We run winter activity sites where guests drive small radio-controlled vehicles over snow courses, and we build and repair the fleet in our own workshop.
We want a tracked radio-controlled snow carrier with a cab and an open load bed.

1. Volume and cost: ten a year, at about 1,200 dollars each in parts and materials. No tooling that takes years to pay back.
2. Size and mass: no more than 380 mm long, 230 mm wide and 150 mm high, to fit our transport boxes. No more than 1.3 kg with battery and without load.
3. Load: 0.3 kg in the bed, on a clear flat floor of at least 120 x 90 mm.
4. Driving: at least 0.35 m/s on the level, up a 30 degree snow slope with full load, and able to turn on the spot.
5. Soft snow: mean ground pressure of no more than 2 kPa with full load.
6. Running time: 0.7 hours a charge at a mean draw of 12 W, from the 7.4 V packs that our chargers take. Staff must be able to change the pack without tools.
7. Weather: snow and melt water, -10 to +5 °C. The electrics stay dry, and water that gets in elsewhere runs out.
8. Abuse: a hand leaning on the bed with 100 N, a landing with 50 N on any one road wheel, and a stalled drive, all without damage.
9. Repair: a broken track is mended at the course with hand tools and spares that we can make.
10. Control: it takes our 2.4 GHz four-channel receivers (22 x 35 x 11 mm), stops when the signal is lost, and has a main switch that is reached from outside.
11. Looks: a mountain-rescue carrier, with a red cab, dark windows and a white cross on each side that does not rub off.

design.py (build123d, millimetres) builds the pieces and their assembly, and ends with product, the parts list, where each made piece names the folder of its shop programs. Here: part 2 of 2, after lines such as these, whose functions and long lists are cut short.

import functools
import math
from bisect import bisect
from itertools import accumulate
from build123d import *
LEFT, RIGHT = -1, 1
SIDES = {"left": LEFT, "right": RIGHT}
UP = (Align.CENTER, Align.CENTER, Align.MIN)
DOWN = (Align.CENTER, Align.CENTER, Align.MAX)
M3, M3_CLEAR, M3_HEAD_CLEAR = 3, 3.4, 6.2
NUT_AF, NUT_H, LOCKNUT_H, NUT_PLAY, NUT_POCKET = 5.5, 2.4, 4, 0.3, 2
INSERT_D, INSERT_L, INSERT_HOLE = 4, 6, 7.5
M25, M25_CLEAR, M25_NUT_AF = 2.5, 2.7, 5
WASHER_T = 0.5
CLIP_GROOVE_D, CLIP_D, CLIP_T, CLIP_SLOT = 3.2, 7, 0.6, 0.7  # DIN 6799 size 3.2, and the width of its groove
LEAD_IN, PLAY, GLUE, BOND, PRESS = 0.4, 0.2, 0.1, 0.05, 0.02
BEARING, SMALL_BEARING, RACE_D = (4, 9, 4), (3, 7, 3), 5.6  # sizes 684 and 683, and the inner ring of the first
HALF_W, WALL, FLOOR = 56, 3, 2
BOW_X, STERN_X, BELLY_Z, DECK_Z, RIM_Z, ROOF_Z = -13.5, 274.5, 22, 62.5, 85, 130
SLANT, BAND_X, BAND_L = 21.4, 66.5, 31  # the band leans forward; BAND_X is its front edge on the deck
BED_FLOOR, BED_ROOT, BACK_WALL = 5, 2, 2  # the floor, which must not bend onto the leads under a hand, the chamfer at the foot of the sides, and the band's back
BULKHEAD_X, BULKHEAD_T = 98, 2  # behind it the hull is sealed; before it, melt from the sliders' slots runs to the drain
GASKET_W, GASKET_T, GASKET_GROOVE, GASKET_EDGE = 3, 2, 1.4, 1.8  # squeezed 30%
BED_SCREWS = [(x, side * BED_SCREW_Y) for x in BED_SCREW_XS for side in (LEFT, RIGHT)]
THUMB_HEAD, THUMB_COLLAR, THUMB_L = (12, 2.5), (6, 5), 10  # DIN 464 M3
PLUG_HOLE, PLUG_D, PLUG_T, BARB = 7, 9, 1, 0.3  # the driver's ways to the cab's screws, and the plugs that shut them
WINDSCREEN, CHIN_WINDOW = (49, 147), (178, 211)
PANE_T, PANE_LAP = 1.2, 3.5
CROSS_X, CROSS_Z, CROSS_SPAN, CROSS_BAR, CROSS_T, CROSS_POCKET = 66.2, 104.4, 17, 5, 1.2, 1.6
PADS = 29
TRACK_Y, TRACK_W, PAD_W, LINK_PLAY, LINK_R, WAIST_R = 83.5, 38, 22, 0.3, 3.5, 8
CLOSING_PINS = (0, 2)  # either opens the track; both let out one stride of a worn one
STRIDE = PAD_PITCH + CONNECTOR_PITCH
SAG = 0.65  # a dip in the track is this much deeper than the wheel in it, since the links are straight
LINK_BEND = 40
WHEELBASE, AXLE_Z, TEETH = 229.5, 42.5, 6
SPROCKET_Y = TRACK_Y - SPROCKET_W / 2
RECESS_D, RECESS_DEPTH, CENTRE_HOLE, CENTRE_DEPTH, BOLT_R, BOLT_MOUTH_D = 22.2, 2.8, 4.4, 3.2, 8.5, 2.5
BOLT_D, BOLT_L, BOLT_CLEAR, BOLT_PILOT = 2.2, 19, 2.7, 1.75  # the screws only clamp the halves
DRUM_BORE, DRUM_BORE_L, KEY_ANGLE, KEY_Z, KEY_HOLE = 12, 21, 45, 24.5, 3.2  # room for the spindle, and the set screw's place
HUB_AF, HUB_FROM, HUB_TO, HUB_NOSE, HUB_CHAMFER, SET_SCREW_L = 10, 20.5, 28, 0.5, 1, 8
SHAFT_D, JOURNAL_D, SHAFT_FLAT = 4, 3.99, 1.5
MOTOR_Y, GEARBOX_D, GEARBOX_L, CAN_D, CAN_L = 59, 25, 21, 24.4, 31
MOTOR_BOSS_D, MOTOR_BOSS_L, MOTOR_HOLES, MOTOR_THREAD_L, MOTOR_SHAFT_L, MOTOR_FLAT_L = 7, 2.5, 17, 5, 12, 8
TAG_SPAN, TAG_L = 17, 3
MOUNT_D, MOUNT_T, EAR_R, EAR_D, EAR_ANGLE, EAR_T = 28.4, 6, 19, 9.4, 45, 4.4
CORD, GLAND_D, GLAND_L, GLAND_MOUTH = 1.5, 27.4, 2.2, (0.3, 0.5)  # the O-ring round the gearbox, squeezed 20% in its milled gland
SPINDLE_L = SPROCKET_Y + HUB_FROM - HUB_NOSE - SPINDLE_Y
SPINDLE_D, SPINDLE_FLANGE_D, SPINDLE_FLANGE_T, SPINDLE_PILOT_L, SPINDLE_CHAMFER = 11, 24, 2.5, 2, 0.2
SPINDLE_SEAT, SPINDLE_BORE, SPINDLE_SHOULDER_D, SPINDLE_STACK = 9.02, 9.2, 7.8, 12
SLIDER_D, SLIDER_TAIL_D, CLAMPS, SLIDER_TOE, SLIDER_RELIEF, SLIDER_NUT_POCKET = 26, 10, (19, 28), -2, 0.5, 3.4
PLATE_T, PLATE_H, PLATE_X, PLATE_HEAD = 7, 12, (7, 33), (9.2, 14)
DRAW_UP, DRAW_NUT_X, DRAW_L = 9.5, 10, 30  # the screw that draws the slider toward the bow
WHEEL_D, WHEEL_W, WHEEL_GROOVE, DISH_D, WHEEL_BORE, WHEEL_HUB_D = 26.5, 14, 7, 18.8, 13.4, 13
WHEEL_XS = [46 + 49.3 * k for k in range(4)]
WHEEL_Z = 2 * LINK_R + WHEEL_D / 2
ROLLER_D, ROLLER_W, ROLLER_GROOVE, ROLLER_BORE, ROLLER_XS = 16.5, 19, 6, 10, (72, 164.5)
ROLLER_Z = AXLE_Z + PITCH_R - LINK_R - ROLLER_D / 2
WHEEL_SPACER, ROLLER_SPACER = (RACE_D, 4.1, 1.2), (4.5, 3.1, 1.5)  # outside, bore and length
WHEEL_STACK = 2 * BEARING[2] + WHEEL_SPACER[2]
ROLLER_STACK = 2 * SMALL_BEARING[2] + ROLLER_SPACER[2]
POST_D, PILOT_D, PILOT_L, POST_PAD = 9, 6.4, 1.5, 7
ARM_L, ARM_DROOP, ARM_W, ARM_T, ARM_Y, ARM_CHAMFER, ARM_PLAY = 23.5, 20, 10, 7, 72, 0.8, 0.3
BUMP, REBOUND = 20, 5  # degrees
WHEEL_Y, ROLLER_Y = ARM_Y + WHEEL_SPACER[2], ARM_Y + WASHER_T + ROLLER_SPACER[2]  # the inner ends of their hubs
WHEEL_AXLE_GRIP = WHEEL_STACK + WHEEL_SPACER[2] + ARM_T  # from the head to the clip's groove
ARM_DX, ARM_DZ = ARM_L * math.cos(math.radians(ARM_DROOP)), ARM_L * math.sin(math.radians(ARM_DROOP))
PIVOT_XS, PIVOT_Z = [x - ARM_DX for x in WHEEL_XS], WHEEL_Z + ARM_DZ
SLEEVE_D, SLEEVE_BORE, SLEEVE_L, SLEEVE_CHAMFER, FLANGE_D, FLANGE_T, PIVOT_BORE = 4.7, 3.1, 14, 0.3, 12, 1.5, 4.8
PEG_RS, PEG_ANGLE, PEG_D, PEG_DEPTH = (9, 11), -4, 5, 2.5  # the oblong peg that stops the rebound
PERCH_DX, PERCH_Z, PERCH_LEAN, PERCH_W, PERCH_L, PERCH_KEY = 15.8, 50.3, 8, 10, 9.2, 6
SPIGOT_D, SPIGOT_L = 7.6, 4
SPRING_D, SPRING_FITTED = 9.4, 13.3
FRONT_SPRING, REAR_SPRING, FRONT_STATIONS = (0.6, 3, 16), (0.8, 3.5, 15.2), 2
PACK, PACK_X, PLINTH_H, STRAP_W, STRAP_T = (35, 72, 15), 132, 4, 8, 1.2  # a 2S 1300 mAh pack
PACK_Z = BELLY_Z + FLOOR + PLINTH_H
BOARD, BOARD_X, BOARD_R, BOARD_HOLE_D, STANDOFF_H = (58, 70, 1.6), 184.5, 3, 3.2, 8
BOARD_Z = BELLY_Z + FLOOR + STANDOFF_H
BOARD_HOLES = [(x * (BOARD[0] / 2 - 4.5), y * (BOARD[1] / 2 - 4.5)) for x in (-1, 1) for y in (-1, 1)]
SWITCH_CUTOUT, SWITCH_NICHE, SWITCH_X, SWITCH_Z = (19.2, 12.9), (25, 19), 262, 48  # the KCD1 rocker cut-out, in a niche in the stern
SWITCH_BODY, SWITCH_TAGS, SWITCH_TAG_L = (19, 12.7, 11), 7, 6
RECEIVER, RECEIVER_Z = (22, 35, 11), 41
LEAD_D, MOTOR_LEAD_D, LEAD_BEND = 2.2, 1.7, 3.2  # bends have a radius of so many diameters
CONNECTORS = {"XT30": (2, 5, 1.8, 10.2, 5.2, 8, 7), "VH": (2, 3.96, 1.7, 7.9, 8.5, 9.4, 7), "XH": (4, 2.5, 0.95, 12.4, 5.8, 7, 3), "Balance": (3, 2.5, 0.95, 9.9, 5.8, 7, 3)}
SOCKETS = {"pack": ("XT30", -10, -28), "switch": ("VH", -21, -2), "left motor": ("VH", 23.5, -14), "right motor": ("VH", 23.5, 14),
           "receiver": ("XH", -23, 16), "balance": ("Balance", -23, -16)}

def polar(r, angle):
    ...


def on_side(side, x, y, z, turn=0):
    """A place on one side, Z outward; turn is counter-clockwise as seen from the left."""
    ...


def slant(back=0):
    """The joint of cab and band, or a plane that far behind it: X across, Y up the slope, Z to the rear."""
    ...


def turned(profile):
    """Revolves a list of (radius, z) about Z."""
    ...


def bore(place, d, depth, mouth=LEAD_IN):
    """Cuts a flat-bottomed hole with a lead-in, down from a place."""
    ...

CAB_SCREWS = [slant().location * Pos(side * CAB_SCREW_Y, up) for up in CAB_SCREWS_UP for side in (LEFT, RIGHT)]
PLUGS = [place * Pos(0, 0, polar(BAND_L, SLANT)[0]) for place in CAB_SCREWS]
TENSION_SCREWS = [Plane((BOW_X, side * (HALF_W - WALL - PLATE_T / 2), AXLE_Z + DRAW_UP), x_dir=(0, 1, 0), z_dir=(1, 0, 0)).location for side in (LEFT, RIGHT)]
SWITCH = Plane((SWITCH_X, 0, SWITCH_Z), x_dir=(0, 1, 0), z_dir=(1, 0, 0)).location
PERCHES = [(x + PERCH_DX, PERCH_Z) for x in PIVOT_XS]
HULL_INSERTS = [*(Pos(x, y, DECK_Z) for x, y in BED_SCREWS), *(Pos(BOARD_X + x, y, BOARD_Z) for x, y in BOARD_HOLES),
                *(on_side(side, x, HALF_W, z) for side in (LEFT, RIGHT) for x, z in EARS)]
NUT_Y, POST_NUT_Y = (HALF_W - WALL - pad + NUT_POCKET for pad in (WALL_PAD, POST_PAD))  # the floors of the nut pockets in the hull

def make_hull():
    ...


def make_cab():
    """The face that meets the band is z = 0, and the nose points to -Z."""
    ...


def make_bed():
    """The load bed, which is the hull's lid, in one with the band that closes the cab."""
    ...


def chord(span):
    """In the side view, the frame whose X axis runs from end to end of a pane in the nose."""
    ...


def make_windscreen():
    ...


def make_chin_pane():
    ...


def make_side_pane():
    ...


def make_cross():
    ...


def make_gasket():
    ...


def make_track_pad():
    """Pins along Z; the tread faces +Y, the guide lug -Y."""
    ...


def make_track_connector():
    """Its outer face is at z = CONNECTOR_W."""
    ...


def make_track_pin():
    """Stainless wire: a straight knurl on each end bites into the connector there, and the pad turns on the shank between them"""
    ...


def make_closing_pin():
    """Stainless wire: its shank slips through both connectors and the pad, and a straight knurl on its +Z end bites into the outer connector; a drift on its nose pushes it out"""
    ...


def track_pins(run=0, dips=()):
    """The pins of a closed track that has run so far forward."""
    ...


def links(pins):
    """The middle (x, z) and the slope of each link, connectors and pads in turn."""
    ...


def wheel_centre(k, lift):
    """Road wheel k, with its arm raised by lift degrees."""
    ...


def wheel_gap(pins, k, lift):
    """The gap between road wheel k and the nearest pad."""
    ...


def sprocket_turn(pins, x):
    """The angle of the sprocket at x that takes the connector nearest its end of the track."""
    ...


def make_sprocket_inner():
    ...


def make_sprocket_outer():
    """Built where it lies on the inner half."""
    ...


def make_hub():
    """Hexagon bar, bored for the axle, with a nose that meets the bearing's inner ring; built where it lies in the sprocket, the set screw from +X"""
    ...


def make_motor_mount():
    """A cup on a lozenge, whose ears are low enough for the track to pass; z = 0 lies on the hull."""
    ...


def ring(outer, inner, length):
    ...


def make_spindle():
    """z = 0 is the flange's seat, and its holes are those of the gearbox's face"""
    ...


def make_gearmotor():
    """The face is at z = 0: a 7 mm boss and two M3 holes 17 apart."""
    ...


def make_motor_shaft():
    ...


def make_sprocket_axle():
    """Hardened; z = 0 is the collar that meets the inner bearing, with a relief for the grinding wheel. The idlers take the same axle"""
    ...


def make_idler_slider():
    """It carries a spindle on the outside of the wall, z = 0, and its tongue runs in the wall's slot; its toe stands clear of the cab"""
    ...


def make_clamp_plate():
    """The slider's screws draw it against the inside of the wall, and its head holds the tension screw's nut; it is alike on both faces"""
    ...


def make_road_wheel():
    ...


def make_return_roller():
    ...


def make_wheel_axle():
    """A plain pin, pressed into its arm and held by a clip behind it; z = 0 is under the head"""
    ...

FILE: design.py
def make_roller_post():
    """z = 0 lies on the hull."""
    r, pilot, top = POST_D / 2, PILOT_D / 2, ARM_Y - HALF_W
    with BuildPart() as post:
        add(turned([(0, -PILOT_L), (pilot - LEAD_IN, -PILOT_L), (pilot, LEAD_IN - PILOT_L), (pilot, 0), (r, 0), (r, top - LEAD_IN), (r - LEAD_IN, top), (0, top)]))
        bore(Pos(0, 0, top), M3_CLEAR, top + PILOT_L)
    return post.part


def make_bearing_spacer():
    return ring(*ROLLER_SPACER)


def make_wheel_spacer():
    return ring(*WHEEL_SPACER)


def make_pivot_sleeve():
    r, inner, c = SLEEVE_D / 2, SLEEVE_BORE / 2, SLEEVE_CHAMFER
    return turned([(inner, 0), (FLANGE_D / 2, 0), (FLANGE_D / 2, FLANGE_T - c), (FLANGE_D / 2 - c, FLANGE_T), (r, FLANGE_T), (r, SLEEVE_L - c), (r - c, SLEEVE_L), (inner, SLEEVE_L)])


def spring_seat(down):
    """In an arm's frame: a place on the spring's axis, that far down from the perch's screw, with Z up the axis."""
    return Pos(PERCH_DX, PERCH_Z - PIVOT_Z, ARM_Y - HALF_W - ARM_T / 2) * Rot(0, 0, PERCH_LEAN) * Pos(0, -down) * Rot(-90, 0, 0)


def spigot(length):
    """A round peg for the spring, up from z = 0, cut flat by the faces of the plate that carries it."""
    r = SPIGOT_D / 2
    with BuildPart() as peg:
        add(turned([(0, 0), (r, 0), (r, length - 1), (r - 1, length), (0, length)]))
        Box(SPIGOT_D, ARM_T, length, align=UP, mode=Mode.INTERSECT)
    return peg.part


def make_arm_left():
    """The pivot is the Z axis, and z = 0 the hull's side."""
    face, heel = ARM_Y - HALF_W, FLANGE_T + ARM_PLAY
    axle, peg_end, seat = (ARM_DX, -ARM_DZ), polar(PEG_RS[1], PEG_ANGLE), spring_seat(PERCH_L + SPRING_FITTED)
    with BuildPart() as arm:
        with BuildSketch(Plane.XY.offset(face - ARM_T)):
            SlotCenterPoint((ARM_DX / 2, -ARM_DZ / 2), axle, ARM_W)
        extrude(amount=ARM_T)
        chamfer(arm.faces().sort_by(Axis.Z)[-1].edges(), ARM_CHAMFER)
        with BuildSketch(Plane.XY.offset(heel)):
            Circle(ARM_W / 2)
            SlotCenterPoint(polar(PEG_RS[1] / 2, PEG_ANGLE), peg_end, PEG_D)
        extrude(amount=face - ARM_T - heel)
        with BuildSketch(Plane.XY.offset(heel)):
            SlotCenterPoint(polar(sum(PEG_RS) / 2, PEG_ANGLE), peg_end, PEG_D)
        extrude(amount=-heel - PEG_DEPTH)

        # The spring's seat, and its spigot, which at full bump meets the perch's end to end and in line, so that the coils slide from one to the other
        with Locations(seat):
            Box(SPRING_D - 1, ARM_T - 2 * ARM_CHAMFER, WALL + 1, align=DOWN)
            Cylinder(SPRING_D / 2 + PLAY, WALL, align=UP, mode=Mode.SUBTRACT)
        with BuildPart():
            add(seat * Pos(0, 0, -1) * spigot(SPIGOT_L + 1.5))
            add(Rot(0, 0, -BUMP) * spring_seat(PERCH_L + 3 * SPIGOT_L) * spigot(2 * SPIGOT_L), mode=Mode.INTERSECT)

        with Locations((0, 0, face)):
            CounterBoreHole(PIVOT_BORE / 2, M3_HEAD_CLEAR / 2, face - SLEEVE_L + PLAY)
        bore(Pos(*axle, face), JOURNAL_D - PRESS, ARM_T)
    return arm.part


def make_arm_right():
    with BuildPart() as arm:
        mirror(make_arm_left(), Plane.XZ)
    return arm.part


def make_spring_perch():
    """The screw is the Z axis, and z = 0 the hull's side; the spigot points along +X."""
    face = ARM_Y - HALF_W
    with BuildPart() as perch:
        Box(PERCH_KEY, PERCH_KEY, PILOT_L, align=DOWN)
        chamfer(perch.faces().sort_by(Axis.Z)[0].edges(), LEAD_IN)
        Cylinder(PERCH_W / 2, face, align=UP)
        with Locations((0, 0, face)):
            Box(PERCH_L, PERCH_W, ARM_T, align=(Align.MIN, Align.CENTER, Align.MAX))
        add(Plane((PERCH_L, 0, face - ARM_T / 2), x_dir=(0, 1, 0), z_dir=(1, 0, 0)) * spigot(SPIGOT_L))
        with Locations((0, 0, face)):
            Hole(M25_CLEAR / 2)
    return perch.part


def make_spring():
    return ring(SPRING_D, SPRING_D - 2 * FRONT_SPRING[0], SPRING_FITTED)


def make_rear_spring():
    return ring(SPRING_D, SPRING_D - 2 * REAR_SPRING[0], SPRING_FITTED)


# ---------------------------------------------------------------- electrics

def make_driver_board():
    with BuildPart() as board:
        with BuildSketch():
            RectangleRounded(*BOARD[:2], BOARD_R)
            with Locations(*BOARD_HOLES):
                Circle(BOARD_HOLE_D / 2, mode=Mode.SUBTRACT)
            for kind, x, y in SOCKETS.values():
                poles, pitch, hole = CONNECTORS[kind][:3]
                with Locations((x, y)), GridLocations(0, pitch, 1, poles):
                    Circle(hole / 2, mode=Mode.SUBTRACT)
        extrude(amount=BOARD[2])
    return board.part


def keyed(kind, inset):
    """The plan of a connector, with two corners cut so that the plug goes in one way only."""
    length, width = CONNECTORS[kind][3:5]
    with BuildSketch() as sketch:
        Rectangle(width - 2 * inset, length - 2 * inset)
        chamfer(sketch.vertices().group_by(Axis.Y)[0], 1)
    return sketch.sketch


def socket(kind):
    poles, pitch, hole, _, _, height, _ = CONNECTORS[kind]
    with BuildPart() as part:
        extrude(keyed(kind, 0), height)
        extrude(Plane.XY.offset(2) * keyed(kind, 0.7), height, mode=Mode.SUBTRACT)
        with GridLocations(0, pitch, 1, poles):
            Cylinder(hole / 2 - GLUE, 2 * BOARD[2], align=DOWN)
    return part.part


def plug(kind):
    """Built where it sits in its socket."""
    height, proud = CONNECTORS[kind][5:]
    with BuildPart() as part:
        extrude(Plane.XY.offset(2) * keyed(kind, 0.7), height - 2)
        extrude(Plane.XY.offset(height) * keyed(kind, 0), proud)
    return part.part


def block(size, edge):
    with BuildPart() as part:
        Box(*size, align=UP)
        fillet(part.edges().filter_by(Axis.Y), edge)
    return part.part


def make_pack():
    return block(PACK, 2)


def make_strap():
    """A hook-and-loop strap, closed round the pack and the bridge of the plinth."""
    with BuildPart() as strap:
        with BuildSketch(Plane.XZ):
            with Locations((0, (PACK[2] - FLOOR) / 2)):
                RectangleRounded(PACK[0] + 2 * STRAP_T, PACK[2] + FLOOR + 2 * STRAP_T, STRAP_T)
                Rectangle(PACK[0], PACK[2] + FLOOR, mode=Mode.SUBTRACT)
        extrude(amount=STRAP_W / 2, both=True)
    return strap.part


def make_receiver():
    return block(RECEIVER, 1.5)


def make_switch():
    """A sealed snap-in rocker switch, with a boot over the rocker and a gasket under the bezel; the panel's face is z = 0."""
    width, height, depth = SWITCH_BODY
    with BuildPart() as switch:
        Box(width, height, depth, align=DOWN)
        Box(width + 2, height + 2.3, 2, align=UP)
        with BuildSketch(Plane.XZ):
            Polygon((-8.3, 2), (8.3, 2), (8.3, 5), (0, 3), (-8.3, 3), align=None)
            for way in (-1, 1):
                Polygon((way * width / 2, -FLOOR), (way * (SWITCH_CUTOUT[0] / 2 + BARB), -FLOOR), (way * width / 2, -depth + 2), align=None)
        extrude(amount=5, both=True)
        with Locations((0, 0, -depth)), GridLocations(SWITCH_TAGS, 0, 2, 1):
            Box(0.8, 4.8, SWITCH_TAG_L, align=DOWN)
    return switch.part


# ---------------------------------------------------------------- standard parts

def screw(d, length, head, key=0, sunk=0):
    """The head's profile stands on z = 0; key is the hexagon socket."""
    top = head[-1][1]
    with BuildPart() as part:
        add(turned([(0, -length), (d / 2 - 0.35, -length), (d / 2, 0.35 - length), (d / 2, 0), *head, (0, top)]))
        if key:
            with BuildSketch(Plane.XY.offset(top)):
                RegularPolygon(key / 2, 6, major_radius=False)
            extrude(amount=-sunk, mode=Mode.SUBTRACT)
    return part.part


@functools.cache
def button_screw(length):
    return screw(M3, length, [(2.85, 0), (2.85, 0.25), (2.6, 0.66), (2, 1.25), (1.25, 1.65)], 2, 1.1)


@functools.cache
def cap_screw(length):
    return screw(M3, length, [(2.75, 0), (2.75, 2.7), (2.5, 3)], 2.5, 1.6)


def small_button_screw(length):
    return screw(M25, length, [(2.35, 0), (2.35, 0.2), (2.15, 0.56), (1.6, 1.05), (0.95, 1.4)], 1.5, 0.9)


def make_thumb_screw():
    (head, head_t), (collar, collar_t) = THUMB_HEAD, THUMB_COLLAR
    top = collar_t + head_t
    return screw(M3, THUMB_L, [(collar / 2, 0), (collar / 2, collar_t), (head / 2, collar_t), (head / 2, top - LEAD_IN), (head / 2 - LEAD_IN, top)])


def tapping_screw(d, length):
    top = 0.83 * d
    with BuildPart() as part:
        add(turned([(0, -length), (0.1 * d, -length), (d / 2, 0.8 * d - length), (d / 2, 0), (0.95 * d, 0), (0.95 * d, 0.48 * d), (0.63 * d, top), (0, top)]))
        with Locations((0, 0, top)), PolarLocations(0, 2, angular_range=180):
            Box(d, 0.2 * d, 0.45 * d, align=DOWN, mode=Mode.SUBTRACT)
    return part.part


def make_set_screw():
    with BuildPart() as part:
        add(turned([(0, -SET_SCREW_L), (1.15, -SET_SCREW_L), (M3 / 2, 0.35 - SET_SCREW_L), (M3 / 2, 0), (0, 0)]))
        with BuildSketch():
            RegularPolygon(0.75, 6, major_radius=False)
        extrude(amount=-1.5, mode=Mode.SUBTRACT)
    return part.part


def nut(d, af, height, collar=0):
    """A locknut has a collar up to that height."""
    with BuildPart() as part:
        with BuildSketch():
            RegularPolygon(af / 2, 6, major_radius=False)
        extrude(amount=height)
        if collar:
            Cylinder(af / 2 - 0.15, collar, align=UP)
        Cylinder(d / 2, max(height, collar), align=UP, mode=Mode.SUBTRACT)
    return part.part


def make_clip():
    """Its mouth faces +X."""
    with BuildPart() as clip:
        add(ring(CLIP_D, CLIP_GROOVE_D, CLIP_T))
        Box(CLIP_D, CLIP_GROOVE_D - 0.3, CLIP_T, align=(Align.MIN, Align.CENTER, Align.MIN), mode=Mode.SUBTRACT)
    return clip.part


def make_insert():
    with BuildPart() as part:
        Cylinder(INSERT_D / 2, INSERT_L, align=DOWN)
        Cylinder(M3 / 2, INSERT_L, align=DOWN, mode=Mode.SUBTRACT)
    return part.part


def make_o_ring():
    with BuildPart() as part:
        Torus((GEARBOX_D + CORD) / 2, CORD / 2)
    return part.part


def make_blanking_plug():
    """The wall's face is z = 0, and the barb lies behind the wall."""
    r, tip = PLUG_HOLE / 2, -BACK_WALL - 2
    return turned([(0, 0), (r - 1, 0), (r - 1, tip), (r - LEAD_IN, tip), (r + BARB, -BACK_WALL), (r, -BACK_WALL), (r, 0),
                   (PLUG_D / 2, 0), (PLUG_D / 2, PLUG_T - LEAD_IN), (PLUG_D / 2 - 1, PLUG_T), (0, PLUG_T)])


def bearing_rings(size):
    inner, outer, width = size
    race = round(inner + (outer - inner) * 0.32, 1)
    return ring(race, inner, width), ring(outer, race + 0.2, width)


# ---------------------------------------------------------------- assembly

if __name__ == "__main__":
    pins = track_pins()
    FLIP = Rot(180, 0, 0)
    stations = [(side, x) for side in (LEFT, RIGHT) for x in PIVOT_XS]
    pivots = [on_side(side, x, HALF_W, PIVOT_Z) for side, x in stations]
    perches = [on_side(side, x + PERCH_DX, HALF_W, PERCH_Z, PERCH_LEAN - 90) for side, x in stations]
    springs = [place * Plane((PERCH_L, 0, ARM_Y - HALF_W - ARM_T / 2), z_dir=(1, 0, 0)).location for place in perches]
    soft = [n % len(PIVOT_XS) < FRONT_STATIONS for n in range(len(stations))]
    wheels = [on_side(side, x + ARM_DX, WHEEL_Y, WHEEL_Z) for side, x in stations]
    rollers = [on_side(side, x, ROLLER_Y, ROLLER_Z) for side in (LEFT, RIGHT) for x in ROLLER_XS]
    wheel_bearings = [place * Pos(0, 0, z) for place in wheels for z in (0, WHEEL_STACK - BEARING[2])]
    roller_bearings = [place * Pos(0, 0, z) for place in rollers for z in (0, ROLLER_STACK - SMALL_BEARING[2])]
    sprockets = [on_side(side, x, SPROCKET_Y, AXLE_Z) * Rot(0, 0, -side * sprocket_turn(pins, x)) for x in (WHEELBASE, 0) for side in (LEFT, RIGHT)]
    hubs = [place * Rot(0, 0, KEY_ANGLE) for place in sprockets]
    mounts = [on_side(side, WHEELBASE, HALF_W, AXLE_Z, EAR_ANGLE) for side in (LEFT, RIGHT)]
    sliders = [on_side(side, 0, HALF_W, AXLE_Z) for side in (LEFT, RIGHT)]
    plates = [Plane.XZ.offset(-side * (HALF_W - WALL - PLATE_T / 2)).location * Pos(0, AXLE_Z) for side in (LEFT, RIGHT)]
    spindles = [place * Pos(0, 0, MOUNT_T) for place in mounts] + [place * Pos(0, 0, MOUNT_T) * Rot(0, 0, 90) for place in sliders]
    spindle_bearings = [place * Pos(0, 0, SPINDLE_L - z) for place in spindles for z in (SPINDLE_STACK, BEARING[2])]
    flange_screws = [place * Pos(way * MOTOR_HOLES / 2, 0, SPINDLE_FLANGE_T) for place in spindles for way in (-1, 1)]
    board_place = Pos(BOARD_X, 0, BOARD_Z)
    sockets = {name: board_place * Pos(x, y, BOARD[2]) for name, (_, x, y) in SOCKETS.items()}
    receiver_place = Plane((BULKHEAD_X + BULKHEAD_T, 0, RECEIVER_Z), x_dir=(0, 0, 1), z_dir=(1, 0, 0)).location

    def link_place(side, link, y=TRACK_Y):
        x, z, slope = link
        return Plane((x, side * y, z), x_dir=(1, 0, 0), z_dir=(0, -1, 0)).location * Rot(0, 0, slope)

    pad_places = [link_place(side, link) for side in (LEFT, RIGHT) for link in links(pins)[1::2]]
    connector_places = [link_place(side, link) * turn * Pos(0, 0, PAD_W / 2 + LINK_PLAY) for side in (LEFT, RIGHT) for link in links(pins)[::2] for turn in (Rot(0, 0, 0), FLIP)]

    pin_places = [(k in CLOSING_PINS, on_side(side, x, TRACK_Y, z)) for side in (LEFT, RIGHT) for k, (x, z) in enumerate(pins)]

    pad, connector, pin, closing_pin = make_track_pad(), make_track_connector(), make_track_pin(), make_closing_pin()
    inner, outer, hub, set_screw, bolt = make_sprocket_inner(), make_sprocket_outer(), make_hub(), make_set_screw(), tapping_screw(BOLT_D, BOLT_L)
    arm_left, arm_right, sleeve, perch, spring, rear_spring = make_arm_left(), make_arm_right(), make_pivot_sleeve(), make_spring_perch(), make_spring(), make_rear_spring()
    wheel, wheel_axle, wheel_spacer, clip = make_road_wheel(), make_wheel_axle(), make_wheel_spacer(), make_clip()
    roller, post, spacer = make_return_roller(), make_roller_post(), make_bearing_spacer()
    motor, shaft, mount, o_ring = make_gearmotor(), make_motor_shaft(), make_motor_mount(), make_o_ring()
    spindle, axle, slider, clamp_plate = make_spindle(), make_sprocket_axle(), make_idler_slider(), make_clamp_plate()
    side_pane, cross, blanking_plug, insert, washer = make_side_pane(), make_cross(), make_blanking_plug(), make_insert(), ring(7, 3.2, WASHER_T)
    plain_nut, locknut, perch_nut = nut(M3, NUT_AF, NUT_H), nut(M3, NUT_AF, NUT_H, LOCKNUT_H), nut(M25, M25_NUT_AF, 2, 2.75)
    perch_screw, tension_screw, thumb_screw = small_button_screw(25), cap_screw(DRAW_L), make_thumb_screw()
    (race, cup), (small_race, small_cup) = bearing_rings(BEARING), bearing_rings(SMALL_BEARING)

    assembly = Compound(children=[
        Location() * make_hull(),  # Hull-1
        Location() * make_bed(),  # Bed-1
        slant().location * make_cab(),  # Cab-1
        Plane.XZ.location * chord(WINDSCREEN).location * make_windscreen(),  # Windscreen-1
        Plane.XZ.location * chord(CHIN_WINDOW).location * make_chin_pane(),  # Chin pane-1
        *[Plane.XZ.offset(-side * (HALF_W - WALL - PANE_T / 2)).location * side_pane for side in (LEFT, RIGHT)],  # Side pane
        *[Plane.XZ.offset(-side * (HALF_W - CROSS_POCKET + CROSS_T / 2)).location * Pos(CROSS_X, CROSS_Z) * cross for side in (LEFT, RIGHT)],  # Cross
        Pos(0, 0, DECK_Z - GASKET_GROOVE) * make_gasket(),  # Gasket-1
        *[place * insert for place in HULL_INSERTS + CAB_SCREWS],  # Insert
        *[on_side(side, x, HALF_W - WALL - PLATE_T, AXLE_Z) * FLIP * insert for side in (LEFT, RIGHT) for x in CLAMPS],  # Insert
        *[place * blanking_plug for place in PLUGS],  # Blanking plug
        *[Pos(x, y, DECK_Z + BED_FLOOR) * washer for x, y in BED_SCREWS],  # Sealing washer
        *[Pos(x, y, DECK_Z + BED_FLOOR + WASHER_T) * thumb_screw for x, y in BED_SCREWS],  # Bed screw
        *[place * Pos(0, 0, WALL + 1) * button_screw(10) for place in CAB_SCREWS],  # Cab screw

        *[place * pad for place in pad_places],  # Track pad
        *[place * connector for place in connector_places],  # Track connector
        *[place * pin for closes, place in pin_places if not closes],  # Track pin
        *[place * closing_pin for closes, place in pin_places if closes],  # Closing pin

        *[place * inner for place in sprockets],  # Sprocket inner half
        *[place * outer for place in sprockets],  # Sprocket outer half
        *[place * hub for place in hubs],  # Hub
        *[place * Plane((SHAFT_FLAT + SET_SCREW_L, 0, KEY_Z), z_dir=(1, 0, 0)).location * set_screw for place in hubs],  # Set screw
        *[place * Pos(*polar(BOLT_R, 90 * k), RECESS_DEPTH) * FLIP * bolt for place in sprockets for k in range(4)],  # Sprocket screw

        *[place * spindle for place in spindles],  # Spindle
        *[place * race for place in spindle_bearings],  # Spindle bearing inner
        *[place * cup for place in spindle_bearings],  # Spindle bearing outer
        *[place * Pos(0, 0, HUB_FROM - HUB_NOSE - SPINDLE_STACK) * axle for place in hubs],  # Sprocket axle

        *[place * mount for place in mounts],  # Motor mount
        *[place * Pos(0, 0, MOTOR_Y - HALF_W) * motor for place in mounts],  # Gearmotor
        *[place * Pos(0, 0, MOTOR_Y - SPROCKET_Y) * shaft for place in hubs[:2]],  # Gearmotor shaft
        *[place * Pos(0, 0, -GLAND_L / 2) * o_ring for place in mounts],  # O-ring
        *[place * button_screw(10) for place in flange_screws[:4]],  # Motor screw
        *[place * Pos(way * EAR_R, 0, EAR_T) * button_screw(10) for place in mounts for way in (-1, 1)],  # Mount screw

        *[place * slider for place in sliders],  # Idler slider
        *[place * button_screw(8) for place in flange_screws[4:]],  # Spindle screw
        *[place * Pos(0, way * MOTOR_HOLES / 2, SLIDER_NUT_POCKET - NUT_H) * plain_nut for place in sliders for way in (-1, 1)],  # Spindle nut
        *[place * clamp_plate for place in plates],  # Clamp plate

        *[place * Pos(x, 0, MOUNT_T) * washer for place in sliders for x in CLAMPS],  # Clamp washer
        *[place * Pos(x, 0, MOUNT_T + WASHER_T) * button_screw(16) for place in sliders for x in CLAMPS],  # Clamp screw
        *[place * FLIP * tension_screw for place in TENSION_SCREWS],  # Tension screw
        *[place * Pos(0, 0, DRAW_NUT_X - BOW_X) * locknut for place in TENSION_SCREWS],  # Tension nut

        *[place * arm_left for place in pivots[:4]],  # Arm left
        *[place * arm_right for place in pivots[4:]],  # Arm right
        *[place * sleeve for place in pivots],  # Pivot sleeve
        *[place * Pos(0, 0, SLEEVE_L) * button_screw(25) for place in pivots],  # Pivot screw
        *[place * perch for place in perches],  # Spring perch
        *[place * Pos(0, 0, ARM_Y - HALF_W) * perch_screw for place in perches],  # Perch screw
        *[on_side(side, x, NUT_Y, z) * FLIP * Rot(0, 0, 30) * perch_nut for side in (LEFT, RIGHT) for x, z in PERCHES],  # Perch nut
        *[place * spring for place, front in zip(springs, soft) if front],  # Spring
        *[place * rear_spring for place, front in zip(springs, soft) if not front],  # Rear spring

        *[place * wheel for place in wheels],  # Road wheel
        *[place * race for place in wheel_bearings],  # Wheel bearing inner
        *[place * cup for place in wheel_bearings],  # Wheel bearing outer
        *[place * Pos(0, 0, z) * wheel_spacer for place in wheels for z in (ARM_Y - WHEEL_Y, BEARING[2])],  # Wheel spacer
        *[place * Pos(0, 0, WHEEL_STACK) * wheel_axle for place in wheels],  # Wheel axle
        *[place * Pos(0, 0, WHEEL_STACK - WHEEL_AXLE_GRIP - CLIP_T) * clip for place in wheels],  # Wheel clip
        *[place * roller for place in rollers],  # Return roller
        *[place * Pos(0, 0, HALF_W - ROLLER_Y) * post for place in rollers],  # Roller post
        *[place * small_race for place in roller_bearings],  # Roller bearing inner
        *[place * small_cup for place in roller_bearings],  # Roller bearing outer
        *[place * Pos(0, 0, z) * spacer for place in rollers for z in (-ROLLER_SPACER[2], SMALL_BEARING[2], ROLLER_STACK)],  # Bearing spacer
        *[place * Pos(0, 0, ARM_Y - ROLLER_Y) * washer for place in rollers],  # Axle washer
        *[place * Pos(0, 0, ROLLER_STACK + ROLLER_SPACER[2]) * cap_screw(40) for place in rollers],  # Roller screw
        *[place * Pos(0, 0, POST_NUT_Y - ROLLER_Y) * FLIP * Rot(0, 0, 30) * locknut for place in rollers],  # Roller nut
        *[place * Pos(0, 0, NUT_Y - HALF_W) * FLIP * Rot(0, 0, 30) * locknut for place in pivots],  # Pivot nut

        board_place * make_driver_board(),  # Driver board-1
        sockets["pack"] * socket("XT30"),  # XT30 socket-1
        sockets["pack"] * plug("XT30"),  # XT30 plug-1
        *[sockets[name] * socket("VH") for name in ("switch", "left motor", "right motor")],  # VH socket
        *[sockets[name] * plug("VH") for name in ("switch", "left motor", "right motor")],  # VH plug
        sockets["receiver"] * socket("XH"),  # XH socket-1
        sockets["receiver"] * plug("XH"),  # XH plug-1
        sockets["balance"] * socket("Balance"),  # Balance socket-1
        sockets["balance"] * plug("Balance"),  # Balance plug-1
        *[board_place * Pos(x, y, BOARD[2]) * button_screw(6) for x, y in BOARD_HOLES],  # Board screw
        Pos(PACK_X, 0, PACK_Z) * make_pack(),  # Battery pack-1
        Pos(PACK_X, 0, PACK_Z) * make_strap(),  # Battery strap-1
        receiver_place * make_receiver(),  # Receiver-1
        SWITCH * make_switch(),  # Main switch-1
    ])

    BLACK, RED, GREY, PERCH_GREY, SMOKE = "#2a2a2a plastic", "#ff5a4e plastic", "#8e8e8e plastic", "#5c5c5c plastic", "#303030 plastic"

    def made(name, material, finish, **more):
        return {name: {"folder": name.lower().replace(" ", "_"), "material": material, "finish": finish, **more}}

    def stainless(name, size, **more):
        return {name: {"bought": size, "material": "stainless steel 304", **more}}

    def button(name, length):
        return stainless(name, f"ISO7380 M3x{length}", finish="blackened steel")

    GEARMOTOR = "DC gear motor 25GA-370, 6 V, 34:1, 200 rpm, 3.2 A stalled, 4 x 12 mm flatted shaft, with 100 nF across its tags"
    pieces = {
        **made("Hull", "PETG", BLACK), **made("Bed", "PETG", BLACK), **made("Cab", "PETG", RED),
        **made("Windscreen", "PETG", SMOKE), **made("Chin pane", "PETG", SMOKE), **made("Side pane", "PETG", SMOKE),
        **made("Cross", "PETG", "#e0e0dc plastic"), **made("Gasket", "foam", "black foam"),
        **made("Track pad", "PETG", GREY), **made("Track connector", "PETG", GREY), **made("Track pin", "stainless steel 304", "blackened steel"),
        **made("Closing pin", "stainless steel 304", "blackened steel"),
        **made("Sprocket inner half", "PETG", RED), **made("Sprocket outer half", "PETG", RED),
        **made("Hub", "brass C360", "brass", threads=[{"male": False, "d": M3, "pitch": 0.5, "from": [HUB_AF / 2, 0, KEY_Z], "to": [SHAFT_D / 2, 0, KEY_Z]}]),
        **made("Spindle", "aluminium 6061-T6", "black anodised aluminium"), **made("Sprocket axle", "stainless steel 420", "stainless steel"),
        **made("Motor mount", "PETG", BLACK), **made("Idler slider", "PETG", BLACK), **made("Clamp plate", "PETG", BLACK),
        **made("Arm left", "PETG", BLACK), **made("Arm right", "PETG", BLACK), **made("Pivot sleeve", "stainless steel 303", "stainless steel"),
        **made("Spring perch", "PETG", PERCH_GREY), **made("Spring", "stainless steel 304", "blackened steel"), **made("Rear spring", "stainless steel 304", "blackened steel"),
        **made("Road wheel", "PETG", BLACK), **made("Wheel axle", "stainless steel 303", "blackened steel"), **made("Wheel spacer", "brass C360", "brass"),
        **made("Return roller", "PETG", BLACK), **made("Roller post", "PETG", BLACK),
        **made("Bearing spacer", "brass C360", "brass"), **made("Driver board", "FR4", "green"),
        # Screws without a locknut take a thread locker that is safe on plastics, all but the bed's thumb screws.
        # The flanges of the driven spindles take a dab of silicone
        "Bed screw": {"bought": f"knurled thumb screw DIN 464 M3x{THUMB_L}", "material": "aluminium 6061-T6", "finish": "black anodised aluminium",
                      "threads": [{"male": True, "d": M3, "pitch": 0.5, "from": [0, 0, 0], "to": [0, 0, -THUMB_L]}]},
        **button("Cab screw", 10), **button("Mount screw", 10), **button("Motor screw", 10), **button("Spindle screw", 8), **button("Clamp screw", 16),
        **button("Pivot screw", 25), **button("Board screw", 6), **stainless("Roller screw", "ISO4762 M3x40", finish="blackened steel"),
        **stainless("Set screw", f"ISO4026 M3x{SET_SCREW_L}"), **stainless("Tension screw", f"ISO4762 M3x{DRAW_L}"),
        **stainless("Sprocket screw", f"TAPPING {BOLT_D}x{BOLT_L}"), **stainless("Perch screw", "ISO7380 M2.5x25", finish="blackened steel"),
        **stainless("Roller nut", "ISO10511 M3"), **stainless("Pivot nut", "ISO10511 M3"), **stainless("Tension nut", "ISO10511 M3"),
        **stainless("Perch nut", "ISO10511 M2.5"), **stainless("Spindle nut", "ISO4032 M3"), **stainless("Wheel clip", f"DIN6799 {CLIP_GROOVE_D}"),
        **stainless("Clamp washer", "ISO7089 M3"), **stainless("Axle washer", "ISO7089 M3"),
        **{f"{name} bearing {part}": {"bought": f"BEARING {size}", "finish": "blackened steel"}
           for name, size in (("Wheel", 684), ("Roller", 683), ("Spindle", 684)) for part in ("inner", "outer")},
        "Insert": {"bought": f"INSERT M3x{INSERT_L}"},
        "Sealing washer": {"bought": "NYLON M3"},
        "O-ring": {"bought": f"ORING {GEARBOX_D}x{CORD}", "material": "rubber NBR"},
        "Blanking plug": {"bought": f"snap-in blanking plug for a {PLUG_HOLE} mm hole in a {BACK_WALL} mm wall", "finish": "black rubber", "material": "TPE"},
        "Gearmotor": {"bought": GEARMOTOR, "finish": "zinc steel", "grams": 82,
                      "threads": [{"male": False, "d": M3, "pitch": 0.5, "from": [x, 0, 0], "to": [x, 0, -MOTOR_THREAD_L]} for x in (-MOTOR_HOLES / 2, MOTOR_HOLES / 2)]},
        "Gearmotor shaft": {"bought": GEARMOTOR, "finish": "steel", "grams": 2},
        "Battery pack": {"bought": "lithium polymer battery pack 2S 7.4 V 1300 mAh 25C, with balance lead, and in its wrap a protection circuit that reads its own thermistor",
                         "finish": "blue plastic", "grams": 75},
        "Battery strap": {"bought": f"hook-and-loop strap {STRAP_W} x 150", "finish": "black fabric", "material": "fabric", "grams": 2},
        "Receiver": {"bought": "radio receiver 2.4 GHz, 4 channels, 5 V 30 mA, on foam tape", "finish": "dark grey plastic", "grams": 7},
        **{f"{kind} {part}": {"bought": name, "finish": finish, "material": "PA6"} for part in ("socket", "plug") for kind, name, finish in (
            ("XT30", "XT30 connector, 2 poles, 15 A", "yellow plastic"),
            ("VH", "JST VH connector, 2 poles, 10 A", "white plastic"),
            ("XH", "JST XH connector, 4 poles, 3 A", "white plastic"),
            ("Balance", "JST XH connector, 3 poles, 3 A", "white plastic"))},
        "Main switch": {"bought": "sealed rocker switch KCD1, IP67, 12 V 10 A, with boot and panel gasket", "finish": "black plastic", "material": "PA6", "grams": 5},
    }

    def copies(name, *numbers):
        return [f"{name}-{n}" for n in numbers]

    def share(name, k, each):
        """The copies of a piece that belong to place k, counted from 0."""
        return copies(name, *range(k * each + 1, (k + 1) * each + 1))

    def put(names, way=None, travel=20, **more):
        return {"put": names, **({"from": list(way), "travel": travel} if way else {}), **more}

    def hinge(name, on, side, x, z, y=TRACK_Y, **more):
        return {"name": name, "type": "hinge", "on": on, "moves": name, "at": [x, side * y, z], "axis": [0, -1, 0], **more}

    def bearing(name, number):
        return [f"{name} bearing inner-{number}", f"{name} bearing outer-{number}"]

    LINKS, MM_A_DEGREE = 2 * PADS, STRIDE * TEETH / 360
    TOP, FRONT, REAR = (0, 0, 1), (-1, 0, 0), (1, 0, 0)
    BAND_WAY = tuple(slant().z_dir)

    def link_angles(label, run=0, dips=()):
        turns = [now[2] - drawn[2] for now, drawn in zip(links(track_pins(run, dips)), links(pins))]
        return {f"{label} link {k}": round((turns[k] - turns[k - 1] + 180) % 360 - 180, 3) for k in range(1, LINKS)}

    bodies = {"frame": ["Hull-1"]}
    joints, joins, stops, loops, couples, coils, drives, order = ([] for _ in range(8))
    order += [put(["Hull-1"]), put(copies("Insert", *range(1, 9)), TOP), put(["Main switch-1"], REAR, 35)]
    spring_copies = [f"{'Spring' if front else 'Rear spring'}-{soft[:n + 1].count(front)}" for n, front in enumerate(soft)]
    pin_copies = [f"{'Closing' if closes else 'Track'} pin-{sum(kind == closes for kind, _ in pin_places[:n + 1])}" for n, (closes, _) in enumerate(pin_places)]

    for s, (label, side) in enumerate(SIDES.items()):
        out, inward = (0, side, 0), (0, -side, 0)
        order += [put(share("Insert", 4 + s, 2), out), put(share("Spring perch", s, 4), out), put(share("Perch nut", s, 4), inward, 6), put(share("Perch screw", s, 4), out, 30)]

        def bearing_steps(name, n, housing, between=()):
            """A housing, and the two bearings that are bonded into it."""
            joins.extend([housing, ring_copy, "glue"] for ring_copy in share(f"{name} bearing outer", n, 2))
            return [put([housing]), put(bearing(name, 2 * n + 1), inward, 25), *(put([copy], out) for copy in between), put(bearing(name, 2 * n + 2), out)]

        # Wheel stations: each wheel is built up on its axle, which is then pressed into the arm
        for k, x in enumerate(PIVOT_XS):
            n, arm, wheel_name, arm_copy = 4 * s + k, f"{label} arm {k + 1}", f"{label} wheel {k + 1}", f"Arm {label}-{k + 1}"
            axle_copy, clip_copy, (behind, between) = f"Wheel axle-{n + 1}", f"Wheel clip-{n + 1}", share("Wheel spacer", n, 2)
            bodies[arm] = [arm_copy, axle_copy, clip_copy, behind, between, *share("Wheel bearing inner", n, 2)]
            bodies[wheel_name] = [f"Road wheel-{n + 1}", *share("Wheel bearing outer", n, 2)]
            joins.append([arm_copy, axle_copy, "press"])
            # Off the ground, the slack of the track hangs under a wheel that drops
            hanging = link_angles(label, dips=((*wheel_centre(k, -REBOUND), WHEEL_D / 2 + LINK_R + SAG),))
            joints += [hinge(arm, "frame", side, x, PIVOT_Z, ARM_Y - ARM_T, range=[-REBOUND, BUMP], lifted=True, after=hanging),
                       hinge(wheel_name, arm, side, WHEEL_XS[k], WHEEL_Z)]
            stops += [{"joint": arm, "at": BUMP, "between": [arm_copy, f"Spring perch-{n + 1}"]}, {"joint": arm, "at": -REBOUND, "between": [arm_copy, "Hull-1"]}]
            coils.append({"copy": spring_copies[n], "from": ["frame", springs[n].position], "to": [arm, (springs[n] * Pos(0, 0, SPRING_FITTED)).position]})
            order += [{"group": wheel_name, "steps": bearing_steps("Wheel", n, f"Road wheel-{n + 1}", [between]) + [
                put([axle_copy], out, 30), put([behind], inward), put([arm_copy], inward), put([clip_copy], FRONT, 8), put([f"Pivot sleeve-{n + 1}"], inward)]},
                put([f"@{wheel_name}"], out, 40)]
        order += [put(share("Pivot nut", s, 4), inward, 6), put(share("Pivot screw", s, 4), out, 45), put(spring_copies[4 * s:4 * s + 4], path=[[-14, 0, 6], [0, side * 40, 0]])]

        # Return rollers: each is built up on its screw
        for k, x in enumerate(ROLLER_XS):
            n, name = 2 * s + k, f"{label} roller {k + 1}"
            behind, between, under_head = share("Bearing spacer", n, 3)
            bodies[name] = [f"Return roller-{n + 1}", *share("Roller bearing outer", n, 2)]
            joints.append(hinge(name, "frame", side, x, ROLLER_Z))
            order += [put([f"Roller nut-{n + 1}"], inward, 10),
                      {"group": name, "steps": bearing_steps("Roller", n, f"Return roller-{n + 1}", [between]) + [
                          put([under_head], out), put([f"Roller screw-{n + 1}"], out, 50), put([behind], inward, 35),
                          put([f"Axle washer-{n + 1}"], inward, 35), put([f"Roller post-{n + 1}"], inward, 35)]},
                      put([f"@{name}"], out, 50)]

        # Each spindle is built up with its axle, and screwed to the gearmotor's mount or to the slider; these go on from outside
        drive, idler = f"{label} drive", f"{label} idler"
        motor_copies = [f"Gearmotor-{s + 1}", f"Gearmotor shaft-{s + 1}"]
        joins += [[f"Clamp plate-{s + 1}", name, "press"] for name in share("Insert", 8 + s, 2)]  # melted in with a hot tip
        order += [{"group": f"{name} spindle", "steps": bearing_steps("Spindle", n, f"Spindle-{n + 1}") + [put([f"Sprocket axle-{n + 1}"], inward, 40)]}
                  for name, n in ((drive, s), (idler, 2 + s))]
        order += [{"group": f"{label} motor", "steps": [put(motor_copies), put([f"O-ring-{s + 1}"], out, 25), put([f"Motor mount-{s + 1}"], out, 30),
                                                        put([f"@{drive} spindle"], out), put(share("Motor screw", s, 2), out, 35)]},
                  put([f"@{label} motor"], out, 90), put(share("Mount screw", s, 2), out),
                  {"group": f"{label} slider", "steps": [put([f"Idler slider-{s + 1}"]), put(share("Spindle nut", s, 2), inward),
                                                         put([f"@{idler} spindle"], out), put(share("Spindle screw", s, 2), out, 35)]},
                  {"group": f"{label} plate", "steps": [put([f"Clamp plate-{s + 1}"]), put([*share("Insert", 8 + s, 2), f"Tension nut-{s + 1}"], inward)]},
                  put([f"@{label} plate"], path=[[0, -side * 12, 0], [0, 0, 40]]), put([f"@{label} slider"], out, 40),
                  put(share("Clamp washer", s, 2), out), put(share("Clamp screw", s, 2), out), put([f"Tension screw-{s + 1}"], FRONT, 40)]

        # Both sprockets: the hub is bonded into the outer half, and the set screw reaches through both to the axle's flat
        for name, n, x, turning in ((drive, s, WHEELBASE, [motor_copies[1]]), (idler, 2 + s, 0, [])):
            first, second, hub_copy, set_copy = (f"{piece}-{n + 1}" for piece in ("Sprocket inner half", "Sprocket outer half", "Hub", "Set screw"))
            bodies[name] = [first, second, hub_copy, set_copy, *share("Sprocket screw", n, 4), f"Sprocket axle-{n + 1}", *share("Spindle bearing inner", n, 2), *turning]
            joints.append(hinge(name, "frame", side, x, AXLE_Z))
            joins.append([second, hub_copy, "glue"])
            order += [{"group": f"{name} wheel", "steps": [put([second]), put([hub_copy], inward), put([first], inward), put(share("Sprocket screw", n, 4), inward, 25)]},
                      put([f"@{name} wheel"], out, 40), put([set_copy], tuple(Plane(hubs[n]).x_dir), 12)]
        # 34:1 and 200 rpm at 6 V; the peak is the stall torque
        drives.append({"joint": drive, "by": motor_copies, "rated": 0.15, "peak": 0.6, "speed": 1200})

        run = f"{label} track"
        names = [run] + [f"{label} link {k}" for k in range(1, LINKS)]
        for k, (name, (x, z, slope)) in enumerate(zip(names, links(pins))):
            n = LINKS * s + k
            members = [f"Track pad-{n // 2 + 1}"] if k % 2 else copies("Track connector", n + 1, n + 2)
            bodies[name] = members if k % 2 else members + pin_copies[n:n + 2]
            for pin_copy in bodies[name][2:]:
                joins += [[pin_copy, members[s], "press"]] if pin_copy.startswith("Closing") else [[pin_copy, link, "press"] for link in members]
            joints.append(hinge(name, names[k - 1], side, *pins[k], range=[-LINK_BEND, LINK_BEND], limp=True) if k else
                          {"name": run, "type": "slide", "on": "frame", "moves": run, "at": [x, side * TRACK_Y, z], "axis": [-1, 0, 0], "range": [0, pins[0][0]]})
            u, v = polar(1, slope + 90)
            order.append(put(members, (u, 0, v), 12))
        order.append(put(pin_copies[LINKS * s:LINKS * (s + 1)], out, TRACK_W + 2))
        loops.append({"between": [names[-1], run], "at": [pins[0][0], side * TRACK_Y, pins[0][1]], "axis": [0, -1, 0]})
        couples.append({"follows": run, "drive": drive, "ratio": MM_A_DEGREE, "between": [bodies[run][s], f"Sprocket outer half-{s + 1}"]})
        on_idler = min(range(0, LINKS, 2), key=lambda k: pins[k][0])
        couples.append({"follows": idler, "drive": run, "ratio": 1 / MM_A_DEGREE, "between": [f"Sprocket outer half-{s + 3}", bodies[names[on_idler]][s]]})

    # Electrics, cab and bed
    socket_copies, plug_copies = ([f"XT30 {part}-1", *copies(f"VH {part}", 1, 2, 3), f"XH {part}-1", f"Balance {part}-1"] for part in ("socket", "plug"))
    joins += [["Hull-1" if n <= 12 else "Cab-1", f"Insert-{n}", "press"] for n in range(1, 17)]  # melted in with a hot tip
    joins += [["Cab-1", pane, "glue"] for pane in ("Windscreen-1", "Chin pane-1", "Side pane-1", "Side pane-2")] + [["Bed-1", f"Cross-{n}", "glue"] for n in (1, 2)]
    joins += [["Hull-1", "Receiver-1", "glue"], ["Hull-1", "Gasket-1", "glue"]]  # foam tape, and the gasket's own adhesive back
    # The locknuts in the walls are bedded in sealing adhesive, which keeps them in their pockets and shuts the screws' holes
    joins += [["Hull-1", name, "glue"] for kind, count in (("Perch", 8), ("Pivot", 8), ("Roller", 4)) for name in share(f"{kind} nut", 0, count)]
    joins += [["Hull-1", "Main switch-1", "snap"]] + [["Bed-1", name, "snap"] for name in share("Blanking plug", 0, 4)]
    joins += [["Driver board-1", name, "solder"] for name in socket_copies]
    joins += [[a, b, "press"] for a, b in zip(socket_copies, plug_copies)]  # plugged in, held by contacts and latches, and pulled by hand
    joins += [["Battery strap-1", name, "tie"] for name in ("Battery pack-1", "Hull-1")]  # closed by hook and loop
    order += [{"group": "board", "steps": [put(["Driver board-1"]), put(socket_copies, TOP)]}, put(["@board"], TOP, 45), put(copies("Board screw", 1, 2, 3, 4), TOP, 40),
              put(["Receiver-1"], path=[[6, 0, 0], [0, 0, 40]]), put(["Battery pack-1"], TOP, 45), put(["Battery strap-1"], in_place="threaded"), put(plug_copies, TOP, 30), put(["Gasket-1"], TOP),
              {"group": "cab", "steps": [put(["Cab-1"]), put(copies("Insert", 13, 14, 15, 16), BAND_WAY),
                                         put(["Windscreen-1"], path=[[9, 0, -24], [55, 0, 0], [62, 0, 55]]), put(["Chin pane-1"], path=[[0, 0, 14], [120, 0, 0]]),
                                         put(["Side pane-1"], path=[[0, 5, -2], [0, 12, -10], [120, 0, 0]]), put(["Side pane-2"], path=[[0, -5, -2], [0, -12, -10], [120, 0, 0]])]},
              {"group": "bed", "steps": [put(["Bed-1"]), put(["Cross-1"], (0, LEFT, 0)), put(["Cross-2"], (0, RIGHT, 0))]},
              # Cab and bed are one lid, with no wire in it. With four thumb screws out it lifts straight off the gasket, then forward past the tension screws,
              # and opens the pack, the fuse and those screws. The pack is charged outside, through its balance lead
              {"group": "top", "steps": [put(["@cab"]), put(["@bed"], BAND_WAY, 40), put(copies("Cab screw", 1, 2, 3, 4), BAND_WAY, 40), put(share("Blanking plug", 0, 4), BAND_WAY, 10)]},
              put(["@top"], path=[[0, 0, 8], [-6, 0, 0], [0, 0, 70]]), put(copies("Sealing washer", 1, 2, 3, 4), TOP), put(copies("Bed screw", 1, 2, 3, 4), TOP, 30)]

    def pole(name, k=None):
        """Where a lead enters pole k of a plug, or its middle."""
        poles, pitch, _, _, _, height, proud = CONNECTORS[SOCKETS[name][0]]
        return (sockets[name] * Pos(0, 0 if k is None else (k - (poles - 1) / 2) * pitch, height + proud)).position

    def lead(d, colour, *corners):
        """A lead in straight runs, with a bend at each corner."""
        points = [Vector(corner) for corner in corners]
        ways = [(b - a).normalized() for a, b in zip(points, points[1:])]
        through = [(points[0], ways[0])]
        for corner, before, after in zip(points[1:], ways, ways[1:]):
            reach = LEAD_BEND * d * math.tan(math.radians(before.get_angle(after)) / 2)
            through += [(corner - before * reach, before), (corner + after * reach, after)]
        return {"d": d, "finish": f"{colour} rubber", "through": [["frame", tuple(point), tuple(way)] for point, way in [*through, (points[-1], ways[-1])]]}

    def over(point, z=DECK_Z - 3):
        return point.X, point.Y, z

    # Rail PACK, 7.4 V (6.6 to 8.4), 6.5 A with both motors stalled: pack > XT30 (J1) > 7.5 A fuse (F1) > main switch (J2), on 1 mm2 leads.
    # The switch is the stop: it cuts both bridges and the logic. The pack's thermistor is read by the protection circuit in its wrap, and has no lead.
    # The pack's three-core balance lead is parked on J6, where U1 reads the lower cell.
    # Rail VM, the same behind the switch: driver U2 and Q1-Q4 > PTC F2 > J3 > left gearmotor, driver U3 and Q5-Q8 > PTC F3 > J4 > right gearmotor;
    # each 3.2 A stalled at the 80% duty that gives 6 V, on 0.5 mm2 leads. A bridge brakes by shorting its motor, and its gates have their own dead time.
    # U1 reads each bridge's shunt (R9, R10) through an amplifier (U5, U6; 1 V an ampere) and stops a motor that stalls for a second;
    # the PTC (1.1 A held, against 0.8 A at rated torque) opens without it.
    # Rail +5V, 0.1 A, from regulator U4: controller U1, amplifiers U5 and U6, and the receiver on J5, whose four-core lead brings back throttle and steering. U1 reads VM through a divider.
    # There are no encoders and no fan. U1's firmware is not part of this design.
    # Each lead is made up on the bench with its plug, and none leaves the bay; the switch's plug passes the switch's own cut-out.
    MOTOR_LOFT_Z, AISLE_Y, PACK_LEAD_Z = DECK_Z - 6.5, PACK[1] / 2 + 7.5, PACK_Z + PACK[2] - 5
    cables = []

    def pack_lead(colour, x, end):
        start, turn = (Vector(PACK_X + x, -y, PACK_LEAD_Z) for y in (PACK[1] / 2, AISLE_Y))
        return lead(LEAD_D, colour, start, turn, over(turn), over(end), end)

    for k, colour in enumerate(("black", "red")):
        cables.append(pack_lead(colour, 8 - 8 * k, pole("pack", k)))
        tag, end = (SWITCH * Pos((k - 0.5) * SWITCH_TAGS, 0, 1.5 - SWITCH_BODY[2] - SWITCH_TAG_L)).position, pole("switch", k)
        cables.append(lead(LEAD_D, "red", tag, over(tag), over(end), end))
        for (label, side), mount_place in zip(SIDES.items(), mounts):
            tags = sorted(((mount_place * Pos(0, way * TAG_SPAN / 2, MOTOR_Y - HALF_W - GEARBOX_L - CAN_L - TAG_L + 0.5)).position for way in (-1, 1)), key=lambda p: p.X)
            start = pole(f"{label} motor", k if side == RIGHT else 1 - k)
            cables.append(lead(MOTOR_LEAD_D, colour, start, over(start, MOTOR_LOFT_Z), over(tags[k], MOTOR_LOFT_Z), tags[k]))
    cables.append(pack_lead("white", -8, pole("balance")))
    outlet, end = (receiver_place * Pos(0, -RECEIVER[1] / 2, RECEIVER[2] / 2)).position, pole("receiver")
    rise = Vector(PACK_X + PACK[0] / 2, AISLE_Y, RECEIVER_Z)
    cables.append(lead(LEAD_D, "grey", outlet, (outlet.X, AISLE_Y, RECEIVER_Z), rise, over(rise), over(end), end))

    show, held = [], {}

    def pose(run, lifts, seconds):
        move = {"roll": run}
        for label in SIDES:
            move |= {f"{label} drive": run / MM_A_DEGREE, **link_angles(label, run)}
            move |= {f"{label} roller {k}": math.degrees(2 * run / ROLLER_D) for k in (1, 2)}
            move |= {f"{label} wheel {k}": math.degrees(2 * run / WHEEL_D) for k in (1, 2, 3, 4)}
            for k, lift in enumerate(lifts):
                while wheel_gap(track_pins(run), k, lift) < -0.01:
                    lift += 0.1
                move[f"{label} arm {k + 1}"] = lift
        show.append({"move": {name: round(value, 3) for name, value in move.items() if abs(value - held.get(name, 0)) > 0.001}, "seconds": seconds, "steady": True})
        held.update(move)

    STEP = STRIDE / 8
    for step in range(1, 81):
        pose(step * STEP, [0] * 4, 0.04)
    for raised in range(5):
        pose(80 * STEP, [BUMP * (k == raised) for k in range(4)], 0.3)
    for step in range(79, 39, -1):
        pose(step * STEP, [0] * 4, 0.04)

    BED_MIDDLE = [(BAND_X + BAND_L + STERN_X) / 2, 0, DECK_Z + BED_FLOOR]
    product = {
        "name": "Tracked RC snow vehicle",
        "yearly": 10,
        "pieces": pieces,
        "bodies": bodies,
        "joins": joins,
        "joints": joints,
        "stops": stops,
        "loops": loops,
        "couples": couples,
        "springs": coils,
        "drives": drives,
        "rolls": {"along": FRONT, "wheels": []},
        "tools": [{"on": "Bed-1", "at": BED_MIDDLE, "payload_kg": 0.3}],
        "carries": [{"on": ["Bed-1"], "newtons": 3}],
        "cables": cables,
        "order": order,
        "show": show,
        "spec": {"size": [336, 205, ROOF_Z], "grams": 1260, "volts": 7.4, "watts": 12, "run_hours": 0.7,
                 # A stalled motor, a hand leaning on the bed, and a landing on one wheel
                 "loads": [{"joint": "left drive", "newton_metres": 0.6}, {"on": "Bed-1", "newtons": 100, "way": [0, 0, -1], "at": BED_MIDDLE},
                           {"on": "Road wheel-1", "newtons": 50, "way": TOP, "at": [WHEEL_XS[0], -TRACK_Y, WHEEL_Z]}]},
    }
